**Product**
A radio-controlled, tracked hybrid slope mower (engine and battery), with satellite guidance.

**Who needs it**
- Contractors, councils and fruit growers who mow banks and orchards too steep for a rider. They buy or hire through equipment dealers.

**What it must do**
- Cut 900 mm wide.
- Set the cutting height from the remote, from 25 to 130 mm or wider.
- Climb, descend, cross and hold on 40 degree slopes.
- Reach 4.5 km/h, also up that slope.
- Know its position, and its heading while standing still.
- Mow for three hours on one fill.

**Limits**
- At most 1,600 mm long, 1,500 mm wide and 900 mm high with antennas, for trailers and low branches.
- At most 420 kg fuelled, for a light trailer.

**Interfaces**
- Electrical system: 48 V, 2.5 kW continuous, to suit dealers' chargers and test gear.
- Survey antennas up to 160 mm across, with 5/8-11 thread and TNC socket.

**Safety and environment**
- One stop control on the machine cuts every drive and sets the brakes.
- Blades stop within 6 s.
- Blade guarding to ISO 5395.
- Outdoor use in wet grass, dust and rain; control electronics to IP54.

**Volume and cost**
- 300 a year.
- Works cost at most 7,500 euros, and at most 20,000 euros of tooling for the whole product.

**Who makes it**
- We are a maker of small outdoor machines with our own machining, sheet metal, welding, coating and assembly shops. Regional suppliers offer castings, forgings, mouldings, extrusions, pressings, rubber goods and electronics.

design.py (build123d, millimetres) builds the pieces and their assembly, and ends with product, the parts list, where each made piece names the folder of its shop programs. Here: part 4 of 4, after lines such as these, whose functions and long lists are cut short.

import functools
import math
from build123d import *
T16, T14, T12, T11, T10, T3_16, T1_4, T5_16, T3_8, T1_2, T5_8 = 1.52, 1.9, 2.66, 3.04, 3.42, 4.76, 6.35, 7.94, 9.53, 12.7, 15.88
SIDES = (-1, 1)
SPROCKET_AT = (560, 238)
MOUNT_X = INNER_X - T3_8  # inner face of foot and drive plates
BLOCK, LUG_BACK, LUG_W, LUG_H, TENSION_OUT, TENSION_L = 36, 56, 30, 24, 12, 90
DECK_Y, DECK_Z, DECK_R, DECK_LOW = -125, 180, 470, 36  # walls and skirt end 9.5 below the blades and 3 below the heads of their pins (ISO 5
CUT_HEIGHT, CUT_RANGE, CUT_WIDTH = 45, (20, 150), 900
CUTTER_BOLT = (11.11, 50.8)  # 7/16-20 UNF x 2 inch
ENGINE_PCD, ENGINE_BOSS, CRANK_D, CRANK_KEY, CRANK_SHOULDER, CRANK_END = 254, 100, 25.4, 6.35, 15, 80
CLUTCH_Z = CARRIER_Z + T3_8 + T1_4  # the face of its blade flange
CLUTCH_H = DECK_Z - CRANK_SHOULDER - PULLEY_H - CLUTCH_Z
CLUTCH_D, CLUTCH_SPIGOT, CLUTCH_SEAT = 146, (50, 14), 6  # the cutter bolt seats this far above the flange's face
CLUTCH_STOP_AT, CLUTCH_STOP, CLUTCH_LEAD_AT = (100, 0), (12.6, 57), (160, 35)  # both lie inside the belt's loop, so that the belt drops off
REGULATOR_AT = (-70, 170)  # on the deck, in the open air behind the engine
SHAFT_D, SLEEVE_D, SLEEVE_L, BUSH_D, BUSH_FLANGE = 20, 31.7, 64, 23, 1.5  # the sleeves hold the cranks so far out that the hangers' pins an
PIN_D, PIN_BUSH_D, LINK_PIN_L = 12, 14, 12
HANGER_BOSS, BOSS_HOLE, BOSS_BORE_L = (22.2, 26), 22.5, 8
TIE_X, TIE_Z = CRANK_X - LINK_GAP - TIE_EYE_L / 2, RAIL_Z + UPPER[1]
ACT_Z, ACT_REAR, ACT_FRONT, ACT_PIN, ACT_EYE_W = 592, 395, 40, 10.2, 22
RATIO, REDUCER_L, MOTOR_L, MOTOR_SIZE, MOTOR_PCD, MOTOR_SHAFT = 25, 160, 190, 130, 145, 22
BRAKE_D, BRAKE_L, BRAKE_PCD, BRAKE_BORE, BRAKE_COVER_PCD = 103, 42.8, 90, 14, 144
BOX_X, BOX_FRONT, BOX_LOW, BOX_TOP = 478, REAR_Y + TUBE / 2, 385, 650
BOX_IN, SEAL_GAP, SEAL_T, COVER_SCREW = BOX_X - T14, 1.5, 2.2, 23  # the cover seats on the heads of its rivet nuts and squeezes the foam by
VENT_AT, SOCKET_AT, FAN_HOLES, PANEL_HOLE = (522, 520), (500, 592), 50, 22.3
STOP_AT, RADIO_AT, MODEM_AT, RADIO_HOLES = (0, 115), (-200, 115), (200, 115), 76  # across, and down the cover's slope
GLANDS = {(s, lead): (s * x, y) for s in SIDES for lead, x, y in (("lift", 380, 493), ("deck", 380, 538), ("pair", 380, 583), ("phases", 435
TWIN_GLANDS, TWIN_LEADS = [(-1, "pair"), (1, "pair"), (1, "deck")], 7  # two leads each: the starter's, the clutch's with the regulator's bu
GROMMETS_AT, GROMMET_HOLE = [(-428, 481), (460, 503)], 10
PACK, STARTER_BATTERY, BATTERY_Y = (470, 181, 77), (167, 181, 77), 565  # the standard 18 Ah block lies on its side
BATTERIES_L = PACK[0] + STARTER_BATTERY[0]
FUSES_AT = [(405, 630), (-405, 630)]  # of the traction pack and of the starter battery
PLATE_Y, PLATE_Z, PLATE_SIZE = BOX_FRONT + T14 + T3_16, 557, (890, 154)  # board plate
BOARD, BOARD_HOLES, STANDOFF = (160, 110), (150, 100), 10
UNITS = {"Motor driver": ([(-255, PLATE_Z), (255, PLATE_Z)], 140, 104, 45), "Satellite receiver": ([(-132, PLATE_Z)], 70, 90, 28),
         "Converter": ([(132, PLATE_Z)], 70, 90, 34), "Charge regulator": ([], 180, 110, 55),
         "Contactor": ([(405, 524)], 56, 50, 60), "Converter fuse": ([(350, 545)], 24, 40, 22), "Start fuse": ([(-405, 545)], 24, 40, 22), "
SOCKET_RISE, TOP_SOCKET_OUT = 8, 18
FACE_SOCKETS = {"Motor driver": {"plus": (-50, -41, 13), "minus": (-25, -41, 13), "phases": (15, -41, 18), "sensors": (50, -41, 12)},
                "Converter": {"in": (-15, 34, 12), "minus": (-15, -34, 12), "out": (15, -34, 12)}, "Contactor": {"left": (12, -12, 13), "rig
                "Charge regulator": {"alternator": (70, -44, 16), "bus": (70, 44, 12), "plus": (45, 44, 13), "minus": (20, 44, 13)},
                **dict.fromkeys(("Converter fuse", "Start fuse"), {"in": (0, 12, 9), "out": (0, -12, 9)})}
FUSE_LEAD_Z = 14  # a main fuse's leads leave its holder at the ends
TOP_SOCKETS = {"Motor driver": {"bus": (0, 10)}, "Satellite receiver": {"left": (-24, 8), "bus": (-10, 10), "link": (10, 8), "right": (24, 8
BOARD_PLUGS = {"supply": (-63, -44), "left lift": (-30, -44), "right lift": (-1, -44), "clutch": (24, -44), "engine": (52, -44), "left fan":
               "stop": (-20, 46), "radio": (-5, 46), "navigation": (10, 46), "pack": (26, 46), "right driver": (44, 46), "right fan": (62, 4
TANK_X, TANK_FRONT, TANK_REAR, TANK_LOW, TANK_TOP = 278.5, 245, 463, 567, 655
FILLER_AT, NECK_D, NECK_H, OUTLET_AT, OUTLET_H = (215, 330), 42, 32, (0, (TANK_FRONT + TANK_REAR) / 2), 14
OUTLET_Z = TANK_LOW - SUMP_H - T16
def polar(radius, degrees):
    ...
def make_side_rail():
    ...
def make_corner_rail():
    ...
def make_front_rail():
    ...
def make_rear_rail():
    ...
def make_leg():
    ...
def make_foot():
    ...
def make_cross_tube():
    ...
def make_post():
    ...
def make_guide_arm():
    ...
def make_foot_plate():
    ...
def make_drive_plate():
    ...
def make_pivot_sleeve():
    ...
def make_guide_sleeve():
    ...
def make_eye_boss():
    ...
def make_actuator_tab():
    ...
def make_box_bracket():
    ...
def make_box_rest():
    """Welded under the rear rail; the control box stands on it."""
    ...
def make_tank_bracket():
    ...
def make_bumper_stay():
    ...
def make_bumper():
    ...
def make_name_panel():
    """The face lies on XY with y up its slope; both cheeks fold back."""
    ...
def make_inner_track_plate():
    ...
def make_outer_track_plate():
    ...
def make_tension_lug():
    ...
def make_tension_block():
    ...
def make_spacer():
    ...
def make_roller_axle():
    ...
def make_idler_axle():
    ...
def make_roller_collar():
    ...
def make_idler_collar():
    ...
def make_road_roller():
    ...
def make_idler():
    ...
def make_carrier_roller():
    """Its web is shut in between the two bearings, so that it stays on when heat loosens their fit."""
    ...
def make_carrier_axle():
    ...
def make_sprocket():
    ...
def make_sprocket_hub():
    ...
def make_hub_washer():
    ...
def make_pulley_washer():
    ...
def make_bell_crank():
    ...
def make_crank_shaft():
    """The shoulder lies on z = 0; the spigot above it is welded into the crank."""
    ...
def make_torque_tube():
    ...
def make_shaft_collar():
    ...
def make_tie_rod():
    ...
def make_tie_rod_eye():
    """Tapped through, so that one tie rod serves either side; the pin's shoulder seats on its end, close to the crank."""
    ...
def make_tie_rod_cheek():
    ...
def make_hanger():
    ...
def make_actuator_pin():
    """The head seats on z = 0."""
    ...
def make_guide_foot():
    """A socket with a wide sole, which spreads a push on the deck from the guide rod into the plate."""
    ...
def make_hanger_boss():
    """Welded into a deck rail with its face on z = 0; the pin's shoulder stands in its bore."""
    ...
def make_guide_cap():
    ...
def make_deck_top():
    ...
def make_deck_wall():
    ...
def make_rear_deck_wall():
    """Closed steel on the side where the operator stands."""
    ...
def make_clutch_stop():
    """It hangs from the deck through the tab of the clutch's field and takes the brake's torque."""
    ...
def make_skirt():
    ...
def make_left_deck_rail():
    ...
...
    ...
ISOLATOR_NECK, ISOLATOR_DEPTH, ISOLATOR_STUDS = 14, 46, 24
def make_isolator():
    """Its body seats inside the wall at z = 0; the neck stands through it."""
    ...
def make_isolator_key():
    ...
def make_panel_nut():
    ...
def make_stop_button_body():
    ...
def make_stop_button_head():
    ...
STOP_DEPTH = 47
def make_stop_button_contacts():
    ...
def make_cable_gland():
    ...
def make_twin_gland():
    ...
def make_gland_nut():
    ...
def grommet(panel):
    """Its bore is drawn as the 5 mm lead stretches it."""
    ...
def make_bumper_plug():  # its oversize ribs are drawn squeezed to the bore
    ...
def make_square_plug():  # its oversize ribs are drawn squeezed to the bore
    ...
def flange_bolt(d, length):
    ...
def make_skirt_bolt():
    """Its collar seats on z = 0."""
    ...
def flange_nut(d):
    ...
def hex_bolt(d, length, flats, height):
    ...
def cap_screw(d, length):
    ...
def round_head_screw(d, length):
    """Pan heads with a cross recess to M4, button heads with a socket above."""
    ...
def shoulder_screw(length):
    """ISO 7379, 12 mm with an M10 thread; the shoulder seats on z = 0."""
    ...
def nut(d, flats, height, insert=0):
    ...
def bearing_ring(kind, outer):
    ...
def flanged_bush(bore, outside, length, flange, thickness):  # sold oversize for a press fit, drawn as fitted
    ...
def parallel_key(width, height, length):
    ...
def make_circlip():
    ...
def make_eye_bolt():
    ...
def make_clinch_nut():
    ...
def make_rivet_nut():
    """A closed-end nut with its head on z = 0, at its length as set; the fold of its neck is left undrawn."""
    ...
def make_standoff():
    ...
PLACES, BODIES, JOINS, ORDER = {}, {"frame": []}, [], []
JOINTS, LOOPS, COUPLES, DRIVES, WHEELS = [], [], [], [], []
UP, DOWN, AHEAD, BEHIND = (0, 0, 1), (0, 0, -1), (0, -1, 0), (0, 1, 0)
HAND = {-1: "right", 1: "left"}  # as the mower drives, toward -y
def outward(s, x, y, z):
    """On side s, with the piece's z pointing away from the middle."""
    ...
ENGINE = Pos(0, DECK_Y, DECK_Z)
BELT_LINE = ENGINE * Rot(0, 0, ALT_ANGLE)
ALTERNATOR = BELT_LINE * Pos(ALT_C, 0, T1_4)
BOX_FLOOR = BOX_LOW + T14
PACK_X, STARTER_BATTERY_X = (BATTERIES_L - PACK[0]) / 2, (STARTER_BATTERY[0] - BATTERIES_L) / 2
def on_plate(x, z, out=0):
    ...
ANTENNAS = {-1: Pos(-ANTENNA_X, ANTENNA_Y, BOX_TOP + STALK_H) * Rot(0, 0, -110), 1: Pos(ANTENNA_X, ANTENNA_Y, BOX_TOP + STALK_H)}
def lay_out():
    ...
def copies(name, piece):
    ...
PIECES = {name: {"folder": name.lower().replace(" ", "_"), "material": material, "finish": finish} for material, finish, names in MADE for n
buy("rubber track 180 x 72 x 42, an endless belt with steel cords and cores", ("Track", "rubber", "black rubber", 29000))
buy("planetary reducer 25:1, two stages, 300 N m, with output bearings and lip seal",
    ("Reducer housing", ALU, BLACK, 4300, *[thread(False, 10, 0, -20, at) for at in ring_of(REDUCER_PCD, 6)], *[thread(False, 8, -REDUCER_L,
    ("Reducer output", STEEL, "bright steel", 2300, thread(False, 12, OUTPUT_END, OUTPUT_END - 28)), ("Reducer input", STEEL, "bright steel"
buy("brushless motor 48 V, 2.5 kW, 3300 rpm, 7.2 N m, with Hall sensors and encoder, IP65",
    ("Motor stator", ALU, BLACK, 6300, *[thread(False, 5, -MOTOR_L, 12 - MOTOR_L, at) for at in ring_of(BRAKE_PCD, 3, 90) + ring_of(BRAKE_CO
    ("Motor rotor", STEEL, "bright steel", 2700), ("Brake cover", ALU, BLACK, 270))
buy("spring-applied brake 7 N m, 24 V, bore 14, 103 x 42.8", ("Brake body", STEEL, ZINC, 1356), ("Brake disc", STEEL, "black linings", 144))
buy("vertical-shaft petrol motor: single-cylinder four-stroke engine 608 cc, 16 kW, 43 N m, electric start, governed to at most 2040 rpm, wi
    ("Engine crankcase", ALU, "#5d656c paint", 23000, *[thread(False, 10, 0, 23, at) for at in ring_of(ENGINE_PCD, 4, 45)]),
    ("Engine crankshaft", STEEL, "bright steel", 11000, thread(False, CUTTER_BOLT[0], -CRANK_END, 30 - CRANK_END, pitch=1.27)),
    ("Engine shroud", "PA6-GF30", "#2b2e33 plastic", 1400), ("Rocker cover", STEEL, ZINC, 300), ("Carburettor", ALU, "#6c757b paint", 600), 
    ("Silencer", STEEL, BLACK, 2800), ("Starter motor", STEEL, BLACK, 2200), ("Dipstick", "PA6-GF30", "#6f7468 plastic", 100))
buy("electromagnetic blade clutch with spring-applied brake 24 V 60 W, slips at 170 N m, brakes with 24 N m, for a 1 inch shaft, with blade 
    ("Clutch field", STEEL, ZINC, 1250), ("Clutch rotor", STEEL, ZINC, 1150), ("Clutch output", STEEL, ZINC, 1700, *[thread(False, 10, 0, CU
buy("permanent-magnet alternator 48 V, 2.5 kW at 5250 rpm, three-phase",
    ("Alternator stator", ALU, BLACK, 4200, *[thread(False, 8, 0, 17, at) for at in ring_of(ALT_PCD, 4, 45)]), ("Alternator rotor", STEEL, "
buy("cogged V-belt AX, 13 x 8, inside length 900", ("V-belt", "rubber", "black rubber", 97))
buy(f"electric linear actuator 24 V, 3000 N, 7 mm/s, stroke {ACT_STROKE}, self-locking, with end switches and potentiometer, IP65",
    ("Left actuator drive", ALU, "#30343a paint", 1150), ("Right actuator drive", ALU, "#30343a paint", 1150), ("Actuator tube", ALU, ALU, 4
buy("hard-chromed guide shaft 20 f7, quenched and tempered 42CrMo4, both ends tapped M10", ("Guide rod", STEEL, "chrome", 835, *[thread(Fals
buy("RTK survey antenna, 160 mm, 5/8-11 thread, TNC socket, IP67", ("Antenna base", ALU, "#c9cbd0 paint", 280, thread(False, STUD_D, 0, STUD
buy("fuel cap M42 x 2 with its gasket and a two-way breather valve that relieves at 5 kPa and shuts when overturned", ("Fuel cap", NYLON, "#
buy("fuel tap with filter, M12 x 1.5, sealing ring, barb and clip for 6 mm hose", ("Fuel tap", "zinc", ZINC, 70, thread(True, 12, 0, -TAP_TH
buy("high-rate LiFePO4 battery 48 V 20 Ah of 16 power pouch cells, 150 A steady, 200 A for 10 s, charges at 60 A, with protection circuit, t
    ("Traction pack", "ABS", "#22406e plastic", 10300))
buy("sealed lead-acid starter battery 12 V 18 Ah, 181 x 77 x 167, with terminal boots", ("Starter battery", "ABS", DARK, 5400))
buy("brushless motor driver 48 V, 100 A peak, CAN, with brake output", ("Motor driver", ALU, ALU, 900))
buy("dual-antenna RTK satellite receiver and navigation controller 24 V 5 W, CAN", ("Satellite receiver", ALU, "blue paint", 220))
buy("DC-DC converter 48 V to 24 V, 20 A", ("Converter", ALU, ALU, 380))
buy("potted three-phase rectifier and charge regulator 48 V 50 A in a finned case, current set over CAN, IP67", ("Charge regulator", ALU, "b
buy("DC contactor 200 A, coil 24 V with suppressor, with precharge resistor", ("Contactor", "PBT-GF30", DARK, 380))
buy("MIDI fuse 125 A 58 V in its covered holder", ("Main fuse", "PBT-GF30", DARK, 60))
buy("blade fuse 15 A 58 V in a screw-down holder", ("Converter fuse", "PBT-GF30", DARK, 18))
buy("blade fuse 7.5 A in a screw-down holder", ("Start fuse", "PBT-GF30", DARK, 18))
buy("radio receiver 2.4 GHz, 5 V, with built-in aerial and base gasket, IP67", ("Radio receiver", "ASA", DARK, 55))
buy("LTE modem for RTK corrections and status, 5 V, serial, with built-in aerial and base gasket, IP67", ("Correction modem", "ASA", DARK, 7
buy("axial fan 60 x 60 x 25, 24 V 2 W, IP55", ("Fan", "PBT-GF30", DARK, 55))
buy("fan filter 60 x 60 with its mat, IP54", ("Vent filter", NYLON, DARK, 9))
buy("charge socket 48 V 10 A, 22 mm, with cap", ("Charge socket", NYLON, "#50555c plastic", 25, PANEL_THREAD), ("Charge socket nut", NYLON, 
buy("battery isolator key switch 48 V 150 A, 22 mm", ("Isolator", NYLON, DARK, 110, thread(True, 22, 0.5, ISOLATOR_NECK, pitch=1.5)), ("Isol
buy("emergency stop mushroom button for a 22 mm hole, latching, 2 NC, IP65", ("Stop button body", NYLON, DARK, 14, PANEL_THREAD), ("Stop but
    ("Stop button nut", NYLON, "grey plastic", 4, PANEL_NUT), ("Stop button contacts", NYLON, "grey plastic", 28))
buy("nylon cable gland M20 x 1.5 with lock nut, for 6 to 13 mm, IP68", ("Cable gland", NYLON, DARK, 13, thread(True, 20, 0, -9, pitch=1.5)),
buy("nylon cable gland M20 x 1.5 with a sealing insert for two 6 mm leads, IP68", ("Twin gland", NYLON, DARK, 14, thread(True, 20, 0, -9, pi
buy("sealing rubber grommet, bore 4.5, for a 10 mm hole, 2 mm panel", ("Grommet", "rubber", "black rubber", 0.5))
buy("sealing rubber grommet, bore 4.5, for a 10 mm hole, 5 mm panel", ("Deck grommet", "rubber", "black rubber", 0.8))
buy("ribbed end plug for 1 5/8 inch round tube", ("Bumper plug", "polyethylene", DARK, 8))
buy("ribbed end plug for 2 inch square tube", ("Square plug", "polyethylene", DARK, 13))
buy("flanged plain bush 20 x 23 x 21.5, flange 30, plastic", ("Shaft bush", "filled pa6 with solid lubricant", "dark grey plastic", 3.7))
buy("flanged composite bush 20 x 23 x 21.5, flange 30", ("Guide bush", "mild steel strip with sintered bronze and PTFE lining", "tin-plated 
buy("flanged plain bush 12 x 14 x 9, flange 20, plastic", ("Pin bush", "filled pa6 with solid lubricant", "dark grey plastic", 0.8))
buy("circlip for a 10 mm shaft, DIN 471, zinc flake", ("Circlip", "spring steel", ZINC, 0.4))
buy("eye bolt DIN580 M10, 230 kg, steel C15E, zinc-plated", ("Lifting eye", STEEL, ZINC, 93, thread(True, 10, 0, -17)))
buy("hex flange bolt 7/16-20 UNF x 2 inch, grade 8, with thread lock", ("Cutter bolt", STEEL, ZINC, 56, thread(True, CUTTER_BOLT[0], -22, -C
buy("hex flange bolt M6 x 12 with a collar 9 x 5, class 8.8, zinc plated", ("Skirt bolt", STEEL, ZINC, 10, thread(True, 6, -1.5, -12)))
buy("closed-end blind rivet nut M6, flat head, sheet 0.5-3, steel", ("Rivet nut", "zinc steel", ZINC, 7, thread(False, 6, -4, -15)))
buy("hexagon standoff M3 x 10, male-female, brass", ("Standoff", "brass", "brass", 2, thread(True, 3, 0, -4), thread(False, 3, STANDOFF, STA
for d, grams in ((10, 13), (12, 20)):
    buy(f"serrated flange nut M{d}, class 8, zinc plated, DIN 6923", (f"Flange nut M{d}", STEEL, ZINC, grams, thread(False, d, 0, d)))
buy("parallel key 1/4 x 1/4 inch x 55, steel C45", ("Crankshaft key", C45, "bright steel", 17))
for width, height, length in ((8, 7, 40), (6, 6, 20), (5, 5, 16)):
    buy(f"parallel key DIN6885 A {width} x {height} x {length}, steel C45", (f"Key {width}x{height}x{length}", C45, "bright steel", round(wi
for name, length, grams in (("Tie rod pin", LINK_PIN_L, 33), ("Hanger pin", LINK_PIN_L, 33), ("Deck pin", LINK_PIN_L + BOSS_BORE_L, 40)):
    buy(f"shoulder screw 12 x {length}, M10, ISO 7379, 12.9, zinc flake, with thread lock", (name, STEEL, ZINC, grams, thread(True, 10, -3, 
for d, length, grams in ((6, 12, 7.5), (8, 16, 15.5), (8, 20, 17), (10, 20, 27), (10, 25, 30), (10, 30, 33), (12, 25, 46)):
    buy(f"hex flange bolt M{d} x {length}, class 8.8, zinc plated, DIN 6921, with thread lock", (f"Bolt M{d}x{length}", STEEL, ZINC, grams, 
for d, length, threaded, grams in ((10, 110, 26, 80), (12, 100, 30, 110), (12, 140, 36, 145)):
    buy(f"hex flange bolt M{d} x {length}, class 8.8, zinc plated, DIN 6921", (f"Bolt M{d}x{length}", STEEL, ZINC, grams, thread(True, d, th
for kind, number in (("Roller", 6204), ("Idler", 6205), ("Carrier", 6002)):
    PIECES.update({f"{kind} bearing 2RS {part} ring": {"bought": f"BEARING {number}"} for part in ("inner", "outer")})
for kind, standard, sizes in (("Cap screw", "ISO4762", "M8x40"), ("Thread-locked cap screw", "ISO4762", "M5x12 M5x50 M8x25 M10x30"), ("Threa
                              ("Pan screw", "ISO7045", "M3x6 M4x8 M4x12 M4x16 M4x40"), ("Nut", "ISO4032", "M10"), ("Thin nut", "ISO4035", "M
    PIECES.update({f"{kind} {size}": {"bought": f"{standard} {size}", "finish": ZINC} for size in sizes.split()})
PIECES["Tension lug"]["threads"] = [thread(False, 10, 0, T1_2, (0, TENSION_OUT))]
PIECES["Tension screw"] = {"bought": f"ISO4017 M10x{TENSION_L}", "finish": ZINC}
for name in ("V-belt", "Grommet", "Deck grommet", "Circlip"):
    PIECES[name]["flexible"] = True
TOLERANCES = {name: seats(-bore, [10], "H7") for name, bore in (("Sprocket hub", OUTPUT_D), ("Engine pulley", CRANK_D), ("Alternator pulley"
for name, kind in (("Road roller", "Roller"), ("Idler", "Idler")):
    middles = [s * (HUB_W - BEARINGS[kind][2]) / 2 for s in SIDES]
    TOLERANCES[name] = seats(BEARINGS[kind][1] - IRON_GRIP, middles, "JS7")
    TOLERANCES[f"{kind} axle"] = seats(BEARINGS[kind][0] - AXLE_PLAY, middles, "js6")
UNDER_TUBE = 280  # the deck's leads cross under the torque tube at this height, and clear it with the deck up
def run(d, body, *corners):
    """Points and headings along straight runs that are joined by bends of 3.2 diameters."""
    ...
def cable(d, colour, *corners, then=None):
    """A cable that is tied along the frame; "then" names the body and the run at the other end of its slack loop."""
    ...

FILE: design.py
def socket(name, which, copy=0):
    places, _, height, depth = UNITS[name]
    place = on_plate(*places[copy]) if places else Pos(*REGULATOR_AT, DECK_Z)
    if which in TOP_SOCKETS.get(name, {}):
        return (place * Pos(TOP_SOCKETS[name][which][0], height / 2 + SOCKET_RISE, TOP_SOCKET_OUT)).position
    return (place * Pos(*FACE_SOCKETS[name][which][:2], depth + SOCKET_RISE)).position


def fuse_ends(copy):
    """The end toward the batteries, then the outer one."""
    x, y = FUSES_AT[copy]
    return [Vector(x + way * math.copysign(UNITS["Main fuse"][1] / 2, x), y, BOX_FLOOR + FUSE_LEAD_Z) for way in SIDES]


def plug(name):
    return (on_plate(0, PLATE_Z, STANDOFF + 5) * Pos(*BOARD_PLUGS[name])).position


def at(point, x=None, y=None, z=None):
    """The point, moved to the coordinates that are given."""
    return Vector(*(old if new is None else new for old, new in zip(Vector(point), (x, y, z))))


def out_to(point, y):
    return point, at(point, y=y)


def in_from(point, y):
    return at(point, y=y), point


def from_above(point, z):
    return at(point, z=z), point


def through_gland(s, lead, high, low, twin=0):
    """twin: -1 or 1 for the holes of a twin gland."""
    x, y = GLANDS[s, lead]
    return (x + twin * TWIN_LEADS / 2, y, high), (x + twin * TWIN_LEADS / 2, y, low)


def on_pack(along):
    return Vector(PACK_X + along, BATTERY_Y, BOX_FLOOR + PACK[2] + POLE_H)


def side_cables(s):
    """Track motor, brake, lift actuator, driver's bus, fan and antenna of one side."""
    hand, k = HAND[s], (s + 1) // 2
    motor = outward(s, MOUNT_X - REDUCER_L, *SPROCKET_AT)
    phases, sensors = ((motor * Pos(s * way * MOTOR_PLUGS[0], MOTOR_PLUGS[1], TERMINAL_BOX[0] + SOCKET_RISE)).position for way in SIDES)
    lid, coil = (motor * Pos(0, TERMINAL_BOX[2], TERMINAL_BOX[1] + 12)).position, (motor * Pos(0, BRAKE_D / 2, -MOTOR_L - BRAKE_LEAD)).position
    signals, lift, bus, fan = socket("Motor driver", "sensors", k), plug(f"{hand} lift"), plug(f"{hand} driver"), plug(f"{hand} fan")
    gear, fan_top = Vector(s * (TIE_X - 16), ACT_REAR - 55, ACT_Z - 26), Vector(s * (BOX_IN - 12), VENT_AT[0] + 16, VENT_AT[1] + 30)
    tnc = (ANTENNAS[s] * Pos(TNC_X, 0, -10)).position
    return [cable(13, "orange", *out_to(socket("Motor driver", "phases", k), 578), (GLANDS[s, "phases"][0], 578, 516), *through_gland(s, "phases", 450, phases.Z), phases),
            cable(6, "grey", *out_to(signals, 540), at(signals, y=596, z=484), (s * 400, 596, 484), *through_gland(s, "sensors", 450, sensors.Z), at(sensors, x=s * 395), sensors),
            cable(4, "black", lid, at(lid, z=lid.Z + 15), *from_above(coil, lid.Z + 15)),
            cable(6, "black", *out_to(lift, 512), at(lift, y=527, z=476), (s * 345, 527, 476), *through_gland(s, "lift", 455, 338), (s * 360, 385, 338), (s * 360, 385, 490),
                  then=(f"{hand} actuator", *from_above(gear, gear.Z - 12))),
            cable(4, "grey", *out_to(bus, 504), at(bus, y=504, z=640), *from_above(socket("Motor driver", "bus", k), 640)),
            cable(3, "black", *out_to(fan, 508), at(fan, y=531, z=588), (s * 420, 533, 588), at(fan_top, z=575), fan_top),
            cable(5, "black", tnc, at(tnc, z=tnc.Z - 25), (*GROMMETS_AT[k], BOX_TOP + 25), (*GROMMETS_AT[k], 627), *from_above(socket("Satellite receiver", hand), 627))]


def power_cables():
    minus, plus = (on_pack(s * (PACK[0] / 2 - POLE_IN)) for s in SIDES)
    stud_in, stud_out = (Vector(BOX_IN - ISOLATOR_DEPTH, SOCKET_AT[0] - way * ISOLATOR_STUDS / 2, SOCKET_AT[1]) for way in SIDES)
    fuse_in, fuse_out = fuse_ends(0)
    driver = lambda which, k: socket("Motor driver", which, k)
    alternator = [(ALTERNATOR * Pos(ALT_PLUG[0] + out, 0, ALT_PLUG[1])).position for out in (0, 40)]
    regulator = lambda which, height: from_above(socket("Charge regulator", which), height)
    charge_socket = Vector(26 - BOX_X, *SOCKET_AT)
    return [cable(7, "red", plus, at(plus, z=499), (330, 580, 499), at(fuse_in, x=346, z=450), at(fuse_in, x=346), fuse_in),
            cable(7, "red", fuse_out, at(fuse_out, x=464), at(fuse_out, x=464, z=450), (440, 608, 466), (412, 566, 480), (412, 545, 565), at(stud_in, x=402), stud_in),
            cable(7, "red", stud_out, *from_above(socket("Contactor", "in"), stud_out.Z)),
            cable(7, "red", *out_to(socket("Contactor", "left"), 563), *in_from(driver("plus", 1), 563)),
            cable(7, "red", *out_to(socket("Contactor", "right"), 563), (180, 563, 534), (70, 584, 494), (-120, 584, 494), *in_from(driver("plus", 0), 556)),
            cable(7, "black", minus + (5.5, -5.5, -4), minus + (15, -15, -4), minus + (90, -15, -4), (150, 549, 490), *in_from(driver("minus", 1), 549)),
            cable(7, "black", minus, at(minus, z=499), (-180, 566, 499), *in_from(driver("minus", 0), 566)),
            cable(4, "red", stud_out + (0, 0, 3), (372, 492, 603), (350, 520, 580), *in_from(socket("Converter fuse", "in"), 520)),
            cable(4, "red", *out_to(socket("Converter fuse", "out"), 530), (300, 532, 556), (180, 532, 556), *in_from(socket("Converter", "in"), 536)),
            cable(4, "black", minus + (0, -8, -4), minus + (0, -24, -2), (110, 538, 486), *in_from(socket("Converter", "minus"), 538)),
            cable(6, "red", stud_in + (0, 0, 4), at(stud_in, x=376.5, z=596), *through_gland(1, "deck", 565, 330, -1), (376.5, 440, 330), (345, 385, 330), then=("deck", (60, 245, 270), *regulator("plus", 270))),
            cable(6, "black", minus + (0, 8, -4), at(minus, y=600, z=472), (290, 600, 472), (335, 552, 474), *through_gland(1, "deck", 455, 330, 1), (383.5, 438, 330), (351, 381, 330),
                  then=("deck", (60, 235, 282), *regulator("minus", 282))),
            cable(5, "black", *out_to(charge_socket + (0, 9, 0), 540), (-390, 548, 565), (-200, 548, 545), *from_above(on_pack(PACK_SOCKETS["charger"]), 510)),
            {"d": 11, "finish": "orange rubber", "through": run(11, "deck", *alternator, at(alternator[1], x=240, y=225, z=UNDER_TUBE), (90, 140, UNDER_TUBE), *regulator("alternator", UNDER_TUBE))}]


def control_cables():
    solenoid = (ENGINE * Pos(STARTER_AT[0], STARTER_AT[1] + 55, 140)).position
    carburettor = (ENGINE * Pos(*INLET_AT) * Pos(60, -14, 22)).position
    inside = lambda spot, *depths: [on_cover(*spot, -depth).position for depth in depths]
    starter_minus, starter_plus = (Vector(-BATTERIES_L / 2, BATTERY_Y + s * STARTER_POLE[0], BOX_FLOOR + STARTER_POLE[1]) for s in SIDES)
    fuse_in, fuse_out = fuse_ends(1)
    grommet_at, coil = ((BELT_LINE * Pos(*spot, CLUTCH_Z + CLUTCH_H - 12 - DECK_Z)).position for spot in (CLUTCH_LEAD_AT, polar(CLUTCH_D / 2, 25)))
    start_pin = plug("engine") + (2.5 * 5.08, 0, 0)
    return [cable(6, "black", *out_to(socket("Converter", "out"), 534), *in_from(plug("supply"), 534)),
            cable(4, "grey", *out_to(plug("navigation"), 501), at(plug("navigation"), y=501, z=634), *from_above(socket("Satellite receiver", "bus"), 634)),
            cable(4, "black", *out_to(plug("contactor"), 524), (330, 530, 603), (420, 556, 560), *in_from(socket("Contactor", "coil"), 556)),
            cable(4, "yellow", *out_to(plug("stop"), 514), *inside(STOP_AT, STOP_DEPTH + 22, STOP_DEPTH)),
            cable(4, "grey", *out_to(plug("radio"), 519), (-170, 528, 590), *inside(RADIO_AT, 34, 8)),
            cable(4, "grey", *inside(MODEM_AT, 8, 34), (150, 522, 580), (-100, 522, 622), at(socket("Satellite receiver", "link"), y=512, z=627), *from_above(socket("Satellite receiver", "link"), 627)),
            cable(4, "grey", *out_to(plug("pack"), 511), (-46, 540, 572), *from_above(on_pack(PACK_SOCKETS["bus"]), 515)),
            cable(8, "black", *out_to(plug("engine"), 538), (-330, 538, 484), *through_gland(-1, "deck", 470, 330), (-380, 400, 330), (-340, 385, 330),
                  then=("deck", (-150, 250, UNDER_TUBE), (-105, 160, UNDER_TUBE), *in_from(solenoid + (0, 0, 11), solenoid.Y + 35))),
            cable(6, "red", starter_plus, at(starter_plus, x=-346), at(fuse_in, x=-346), fuse_in),
            cable(6, "red", fuse_out, at(fuse_out, x=-462), at(fuse_out, x=-462, z=450), (-425, 606, 450), *through_gland(-1, "pair", 450, 323, -1), (-383.5, 400, 323), (-343, 378, 321),
                  then=("deck", *in_from(solenoid + (-7, 0, -11), solenoid.Y + 25))),
            cable(6, "black", starter_minus, at(starter_minus, x=-338), at(starter_minus, x=-338, y=583), *through_gland(-1, "pair", starter_minus.Z, 323, 1), (-376.5, 405, 323), (-338, 385, 321),
                  then=("deck", *in_from(solenoid + (7, 0, -11), solenoid.Y + 25))),
            cable(4, "red", fuse_out + (0, -6, 0), at(fuse_out, x=-455, y=620), (-455, 570, 440), (-455, 562, 480), (-405, 560, 535), *in_from(socket("Start fuse", "in"), 530)),
            cable(3, "red", *out_to(socket("Start fuse", "out"), 528), (-340, 532, 538), (-80, 532, 538), *in_from(start_pin, 528)),
            cable(6, "grey", *out_to(plug("regulator"), 516), (150, 536, 585), (330, 548, 578), (352, 576, 525), *through_gland(1, "pair", 470, 323, -1), (376.5, 440, 323), (345, 385, 321),
                  then=("deck", (60, 255, 266), *from_above(socket("Charge regulator", "bus"), 266))),
            cable(5, "black", *out_to(plug("clutch"), 546), (40, 584, 484), (300, 590, 484), (365, 606, 480), *through_gland(1, "pair", 450, 323, 1), (383.5, 438, 323), (351, 381, 321),
                  then=("deck", (60, 260, 200), (60, 100, 200), at(grommet_at, z=200), grommet_at, coil)),
            cable(10, "black", (*OUTLET_AT, OUTLET_Z - OUTLET_H - TAP_L), (*OUTLET_AT, 395), (130, 300, 395), (270, 230, 458), (356, 160, 458), (356, -310, 458), then=("deck", carburettor + (40, 0, 0), carburettor))]


CABLES = side_cables(-1) + side_cables(1) + power_cables() + control_cables()

if __name__ == "__main__":
    lay_out()
    assembly = Compound(children=[
        *copies("Rear rail", make_rear_rail()),  # Rear rail
        *copies("Side rail", make_side_rail()),  # Side rail
        *copies("Corner rail", make_corner_rail()),  # Corner rail
        *copies("Front rail", make_front_rail()),  # Front rail
        *copies("Leg", make_leg()),  # Leg
        *copies("Cross tube", make_cross_tube()),  # Cross tube
        *copies("Foot", make_foot()),  # Foot
        *copies("Foot plate", make_foot_plate()),  # Foot plate
        *copies("Drive plate", make_drive_plate()),  # Drive plate
        *copies("Pivot sleeve", make_pivot_sleeve()),  # Pivot sleeve
        *copies("Guide arm", make_guide_arm()),  # Guide arm
        *copies("Guide sleeve", make_guide_sleeve()),  # Guide sleeve
        *copies("Post", make_post()),  # Post
        *copies("Actuator tab", make_actuator_tab()),  # Actuator tab
        *copies("Box bracket", make_box_bracket()),  # Box bracket
        *copies("Tank bracket", make_tank_bracket()),  # Tank bracket
        *copies("Box rest", make_box_rest()),  # Box rest
        *copies("Bumper stay", make_bumper_stay()),  # Bumper stay
        *copies("Eye boss", make_eye_boss()),  # Eye boss
        *copies("Bumper", make_bumper()),  # Bumper
        *copies("Bumper plug", make_bumper_plug()),  # Bumper plug
        *copies("Lifting eye", make_eye_bolt()),  # Lifting eye
        *copies("Square plug", make_square_plug()),  # Square plug
        *copies("Shaft bush", flanged_bush(SHAFT_D, BUSH_D, 21.5, 30, BUSH_FLANGE)),  # Shaft bush
        *copies("Guide bush", flanged_bush(SHAFT_D, BUSH_D, 21.5, 30, BUSH_FLANGE)),  # Guide bush
        *copies("Inner track plate", make_inner_track_plate()),  # Inner track plate
        *copies("Tension lug", make_tension_lug()),  # Tension lug
        *copies("Spacer", make_spacer()),  # Spacer
        *copies("Bolt M10x30", flange_bolt(10, 30)),  # Bolt M10x30
        *copies("Idler", make_idler()),  # Idler
        *copies("Idler axle", make_idler_axle()),  # Idler axle
        *copies("Idler bearing 2RS inner ring", bearing_ring("Idler", outer=False)),  # Idler bearing 2RS inner ring
        *copies("Idler bearing 2RS outer ring", bearing_ring("Idler", outer=True)),  # Idler bearing 2RS outer ring
        *copies("Idler collar", make_idler_collar()),  # Idler collar
        *copies("Road roller", make_road_roller()),  # Road roller
        *copies("Roller axle", make_roller_axle()),  # Roller axle
        *copies("Roller bearing 2RS inner ring", bearing_ring("Roller", outer=False)),  # Roller bearing 2RS inner ring
        *copies("Roller bearing 2RS outer ring", bearing_ring("Roller", outer=True)),  # Roller bearing 2RS outer ring
        *copies("Roller collar", make_roller_collar()),  # Roller collar
        *copies("Bolt M12x25", flange_bolt(12, 25)),  # Bolt M12x25
        *copies("Tension block", make_tension_block()),  # Tension block
        *copies("Bolt M10x110", flange_bolt(10, 110)),  # Bolt M10x110
        *copies("Bolt M12x100", flange_bolt(12, 100)),  # Bolt M12x100
        *copies("Bolt M12x140", flange_bolt(12, 140)),  # Bolt M12x140
        *copies("Flange nut M12", flange_nut(12)),  # Flange nut M12
        *copies("Tension screw", hex_bolt(10, TENSION_L, 16, 6.4)),  # Tension screw
        *copies("Nut M10", nut(10, 16, 8.4)),  # Nut M10
        *copies("Outer track plate", make_outer_track_plate()),  # Outer track plate
        *copies("Carrier axle", make_carrier_axle()),  # Carrier axle
        *copies("Bolt M8x20", flange_bolt(8, 20)),  # Bolt M8x20
        *copies("Bolt M10x20", flange_bolt(10, 20)),  # Bolt M10x20
        *copies("Carrier roller", make_carrier_roller()),  # Carrier roller
        *copies("Carrier bearing 2RS inner ring", bearing_ring("Carrier", outer=False)),  # Carrier bearing 2RS inner ring
        *copies("Carrier bearing 2RS outer ring", bearing_ring("Carrier", outer=True)),  # Carrier bearing 2RS outer ring
        *copies("Bolt M8x16", flange_bolt(8, 16)),  # Bolt M8x16
        *copies("Motor stator", make_motor_stator()),  # Motor stator
        *copies("Motor rotor", make_motor_rotor()),  # Motor rotor
        *copies("Key 6x6x20", parallel_key(6, 6, 20)),  # Key 6x6x20
        *copies("Key 5x5x16", parallel_key(5, 5, 16)),  # Key 5x5x16
        *copies("Brake body", make_brake_body()),  # Brake body
        *copies("Brake disc", make_brake_disc()),  # Brake disc
        *copies("Thread-locked cap screw M5x50", cap_screw(5, 50)),  # Thread-locked cap screw M5x50
        *copies("Brake cover", make_brake_cover()),  # Brake cover
        *copies("Thread-locked cap screw M5x12", cap_screw(5, 12)),  # Thread-locked cap screw M5x12
        *copies("Reducer housing", make_reducer_housing()),  # Reducer housing
        *copies("Reducer output", make_reducer_output()),  # Reducer output
        *copies("Reducer input", make_reducer_input()),  # Reducer input
        *copies("Thread-locked cap screw M8x25", cap_screw(8, 25)),  # Thread-locked cap screw M8x25
        *copies("Bolt M10x25", flange_bolt(10, 25)),  # Bolt M10x25
        *copies("Key 8x7x40", parallel_key(8, 7, 40)),  # Key 8x7x40
        *copies("Sprocket hub", make_sprocket_hub()),  # Sprocket hub
        *copies("Sprocket", make_sprocket()),  # Sprocket
        *copies("Thread-locked cap screw M10x30", cap_screw(10, 30)),  # Thread-locked cap screw M10x30
        *copies("Hub washer", make_hub_washer()),  # Hub washer
        *copies("Track", make_track()),  # Track
        *copies("Deck top", make_deck_top()),  # Deck top
        *copies("Deck wall", make_deck_wall()),  # Deck wall
        *copies("Rear deck wall", make_rear_deck_wall()),  # Rear deck wall
        *copies("Clutch stop", make_clutch_stop()),  # Clutch stop
        *copies("Deck grommet", grommet(T3_16)),  # Deck grommet
        *copies("Hanger boss", make_hanger_boss()),  # Hanger boss
        *copies("Pan screw M4x16", round_head_screw(4, 16)),  # Pan screw M4x16
        *copies("Clinch nut M6", make_clinch_nut()),  # Clinch nut M6
        *copies("Right deck rail", make_right_deck_rail()),  # Right deck rail
        *copies("Flange nut M10", flange_nut(10)),  # Flange nut M10
        *copies("Left deck rail", make_left_deck_rail()),  # Left deck rail
        *copies("Engine crankcase", make_engine_crankcase()),  # Engine crankcase
        *copies("Engine shroud", make_engine_shroud()),  # Engine shroud
        *copies("Rocker cover", make_rocker_cover()),  # Rocker cover
        *copies("Carburettor", make_carburettor()),  # Carburettor
        *copies("Air cleaner", make_air_cleaner()),  # Air cleaner
        *copies("Silencer", make_silencer()),  # Silencer
        *copies("Starter motor", make_starter_motor()),  # Starter motor
        *copies("Dipstick", make_dipstick()),  # Dipstick
        *copies("Engine crankshaft", make_engine_crankshaft()),  # Engine crankshaft
        *copies("Crankshaft key", parallel_key(CRANK_KEY, CRANK_KEY, 55)),  # Crankshaft key
        *copies("Engine pulley", make_engine_pulley()),  # Engine pulley
        *copies("Alternator rotor", make_alternator_rotor()),  # Alternator rotor
        *copies("Alternator stator", make_alternator_stator()),  # Alternator stator
        *copies("Alternator plate", make_alternator_plate()),  # Alternator plate
        *copies("Alternator pulley", make_alternator_pulley()),  # Alternator pulley
        *copies("Pulley washer", make_pulley_washer()),  # Pulley washer
        *copies("V-belt", make_v_belt()),  # V-belt
        *copies("Belt guard", make_belt_guard()),  # Belt guard
        *copies("Bolt M6x12", flange_bolt(6, 12)),  # Bolt M6x12
        *copies("Clutch field", make_clutch_field()),  # Clutch field
        *copies("Clutch rotor", make_clutch_rotor()),  # Clutch rotor
        *copies("Clutch output", make_clutch_output()),  # Clutch output
        *copies("Straight blade", make_straight_blade()),  # Straight blade
        *copies("Blade carrier", make_blade_carrier()),  # Blade carrier
        *copies("Swing blade", make_swing_blade()),  # Swing blade
        *copies("Blade pin", make_blade_pin()),  # Blade pin
        *copies("Lock nut M16", nut(16, 24, 14.8, 4.8)),  # Lock nut M16
        *copies("Cutter bolt", flange_bolt(*CUTTER_BOLT)),  # Cutter bolt
        *copies("Skirt", make_skirt()),  # Skirt
        *copies("Skirt bolt", make_skirt_bolt()),  # Skirt bolt
        *copies("Lock nut M6", nut(6, 10, 5.2, 1.8)),  # Lock nut M6
        *copies("Guide rod", make_guide_rod()),  # Guide rod
        *copies("Guide foot", make_guide_foot()),  # Guide foot
        *copies("Guide cap", make_guide_cap()),  # Guide cap
        *copies("Torque tube", make_torque_tube()),  # Torque tube
        *copies("Bell crank", make_bell_crank()),  # Bell crank
        *copies("Crank shaft", make_crank_shaft()),  # Crank shaft
        *copies("Shaft collar", make_shaft_collar()),  # Shaft collar
        *copies("Cap screw M8x40", cap_screw(8, 40)),  # Cap screw M8x40
        *copies("Lock nut M8", nut(8, 13, 6.8, 2.4)),  # Lock nut M8
        *copies("Hanger", make_hanger()),  # Hanger
        *copies("Pin bush", flanged_bush(PIN_D, PIN_BUSH_D, 9, 20, 1)),  # Pin bush
        *copies("Hanger pin", shoulder_screw(LINK_PIN_L)),  # Hanger pin
        *copies("Deck pin", shoulder_screw(LINK_PIN_L + BOSS_BORE_L)),  # Deck pin
        *copies("Thin nut M10", nut(10, 16, 5)),  # Thin nut M10
        *copies("Tie rod", make_tie_rod()),  # Tie rod
        *copies("Tie rod eye", make_tie_rod_eye()),  # Tie rod eye
        *copies("Tie rod cheek", make_tie_rod_cheek()),  # Tie rod cheek
        *copies("Tie rod pin", shoulder_screw(LINK_PIN_L)),  # Tie rod pin
        *copies("Tank bottom", make_tank_bottom()),  # Tank bottom
        *copies("Tank sump", make_tank_sump()),  # Tank sump
        *copies("Sump floor", make_sump_floor()),  # Sump floor
        *copies("Tank outlet", make_tank_outlet()),  # Tank outlet
        *copies("Tank top", make_tank_top()),  # Tank top
        *copies("Filler neck", make_filler_neck()),  # Filler neck
        *copies("Tank end", make_tank_end()),  # Tank end
        *copies("Fuel tap", make_fuel_tap()),  # Fuel tap
        *copies("Fuel cap", make_fuel_cap()),  # Fuel cap
        *copies("Thread-locked screw M6x10", round_head_screw(6, 10)),  # Thread-locked screw M6x10
        *copies("Right actuator drive", make_right_actuator_drive()),  # Right actuator drive
        *copies("Actuator tube", make_actuator_tube()),  # Actuator tube
        *copies("Actuator cap", make_actuator_cap()),  # Actuator cap
        *copies("Actuator rod", make_actuator_rod()),  # Actuator rod
        *copies("Actuator pin", make_actuator_pin()),  # Actuator pin
        *copies("Circlip", make_circlip()),  # Circlip
        *copies("Left actuator drive", make_left_actuator_drive()),  # Left actuator drive
        *copies("Box shell", make_box_shell()),  # Box shell
        *copies("Box side", make_box_side()),  # Box side
        *copies("Seal ledge", make_seal_ledge()),  # Seal ledge
        *copies("Cable gland", make_cable_gland()),  # Cable gland
        *copies("Twin gland", make_twin_gland()),  # Twin gland
        *copies("Gland nut", make_gland_nut()),  # Gland nut
        *copies("Main fuse", make_main_fuse()),  # Main fuse
        *copies("Pan screw M4x12", round_head_screw(4, 12)),  # Pan screw M4x12
        *copies("Lock nut M4", nut(4, 7, 3.2, 1.8)),  # Lock nut M4
        *copies("Grommet", grommet(T14)),  # Grommet
        *copies("Antenna stalk", make_antenna_stalk()),  # Antenna stalk
        *copies("Stalk plate", make_stalk_plate()),  # Stalk plate
        *copies("Rivet nut", make_rivet_nut()),  # Rivet nut
        *copies("Board plate", make_board_plate()),  # Board plate
        *copies("Motor driver", make_motor_driver()),  # Motor driver
        *copies("Pan screw M4x8", round_head_screw(4, 8)),  # Pan screw M4x8
        *copies("Satellite receiver", make_satellite_receiver()),  # Satellite receiver
        *copies("Converter", make_converter()),  # Converter
        *copies("Charge regulator", make_charge_regulator()),  # Charge regulator
        *copies("Contactor", make_contactor()),  # Contactor
        *copies("Converter fuse", make_converter_fuse()),  # Converter fuse
        *copies("Start fuse", make_start_fuse()),  # Start fuse
        *copies("Standoff", make_standoff()),  # Standoff
        *copies("Controller board", make_controller_board()),  # Controller board
        *copies("Pan screw M3x6", round_head_screw(3, 6)),  # Pan screw M3x6
        *copies("Fan", make_fan()),  # Fan
        *copies("Vent filter", make_vent_filter()),  # Vent filter
        *copies("Pan screw M4x40", round_head_screw(4, 40)),  # Pan screw M4x40
        *copies("Side gasket", make_side_gasket()),  # Side gasket
        *copies("Charge socket", make_charge_socket()),  # Charge socket
        *copies("Charge socket nut", make_panel_nut()),  # Charge socket nut
        *copies("Isolator", make_isolator()),  # Isolator
        *copies("Isolator nut", make_panel_nut()),  # Isolator nut
        *copies("Isolator key", make_isolator_key()),  # Isolator key
        *copies("Battery strap", make_battery_strap()),  # Battery strap
        *copies("Traction pack", make_traction_pack()),  # Traction pack
        *copies("Starter battery", make_starter_battery()),  # Starter battery
        *copies("Cover gasket", make_cover_gasket()),  # Cover gasket
        *copies("Box cover", make_box_cover()),  # Box cover
        *copies("Stop button body", make_stop_button_body()),  # Stop button body
        *copies("Stop button head", make_stop_button_head()),  # Stop button head
        *copies("Stop button nut", make_panel_nut()),  # Stop button nut
        *copies("Stop button contacts", make_stop_button_contacts()),  # Stop button contacts
        *copies("Radio receiver", make_radio_receiver()),  # Radio receiver
        *copies("Correction modem", make_radio_receiver()),  # Correction modem
        *copies("Thread-locked screw M6x16", round_head_screw(6, 16)),  # Thread-locked screw M6x16
        *copies("Antenna base", make_antenna_base()),  # Antenna base
        *copies("Antenna dome", make_antenna_dome()),  # Antenna dome
        *copies("Name panel", make_name_panel()),  # Name panel
    ])

    product = {
        "name": "Tracked remote-controlled slope mower robot",
        "yearly": 300,

        "pieces": PIECES,
        "bodies": BODIES,
        "joins": JOINS,
        "joints": JOINTS,
        "loops": LOOPS,
        "couples": COUPLES,
        "drives": DRIVES,
        "rolls": {"along": AHEAD, "wheels": WHEELS},
        "tolerances": TOLERANCES,
        # Supply rails
        #   48 V, 115 A at full power: traction pack (150 A) > 125 A fuse > isolator > contactor > both motor drivers (16 mm2; 60 A rated and 100 A peak in each motor)
        #   charging: alternator > charge regulator on the deck (50 A, 10 mm2) > the pack's fuse, ahead of the isolator; charge socket (10 A) > the pack's charging port; every return goes to the pack's minus
        #     the controller reads the pack's charge, current and temperature over CAN and sets the regulator by them: it is turned down as the motors brake (38 A at most, of the 60 that the pack takes)
        #     both chargers stop at 80%, which leaves room for 300 m of descent
        #   24 V, 20 A: isolator > 15 A fuse > converter > controller board (15 A fuse) > the board's lift relay (16 A) > both bridges > lift actuators (3.5 A each, limited to 4.8); board > clutch (2.5 A), contactor coil, brakes, fans, satellite receiver
        #   12 V, 120 A while cranking: starter battery > 125 A fuse > starter (10 mm2), and > 7.5 A fuse > the board's starter relay > solenoid; the engine's own coil recharges it
        #   5 V and 3.3 V: regulators on the controller board > radio receiver, processor, inertial sensor, potentiometers
        # Loads and sensors
        #   track motors: phases from their drivers (orange, 3 x 10 mm2); Hall sensors, encoder and brake coil from the same driver (grey), the brake on through its own short lead
        #   motor drivers, satellite receiver, pack, regulator: CAN and 24 V from the controller board (grey), the drivers' 24 V through the stop loop
        #   antennas: coaxial cables to the satellite receiver; correction modem: 5 V and serial line from that receiver
        #   lift actuators: a bridge, fed through the lift relay, and a potentiometer input each on the board (one 5-core cable each); blade clutch: the board's clutch relay (black, through the deck)
        #   engine: the board's starter and ignition relays, speed and oil inputs (engine loom); fans: 24 V from the board; radio receiver: 5 V and serial line
        #   stop button: its loop feeds the contactor's coil, the track brakes and the coils of all relays, the lift's among them, so that opening it cuts every drive and sets the brakes of tracks and blades
        # Petrol: sump > tap > hose > the engine's pulse pump, as the carburettor stands above the tank when the mower climbs
        "cables": CABLES,
        "order": ORDER,
        "show": [{"move": {"left lift": 60, "cutter": 360}, "seconds": 1.4},
                 {"move": {"left lift": -20, "cutter": 1080, "roll": 150}, "seconds": 1.6},
                 {"move": {"cutter": 2880, "roll": 1000}, "seconds": 3, "steady": True}],
        "spec": {"size": [1440, 1350, 805], "grams": 374000, "volts": 48, "watts": 2500, "ip": 54,
                 "work": [{"drive": "left lift", "by": "motor", "out": "deck", "travel": CUT_RANGE[1] - CUT_RANGE[0], "newtons": 1100, "rated": 3000}],
                 "flows": [{"of": "petrol", "bar": 0, "in": (*FILLER_AT, TANK_TOP + 10), "out": (*OUTLET_AT, OUTLET_Z - OUTLET_H - TAP_L + 3), "bore": 4}]},
    }
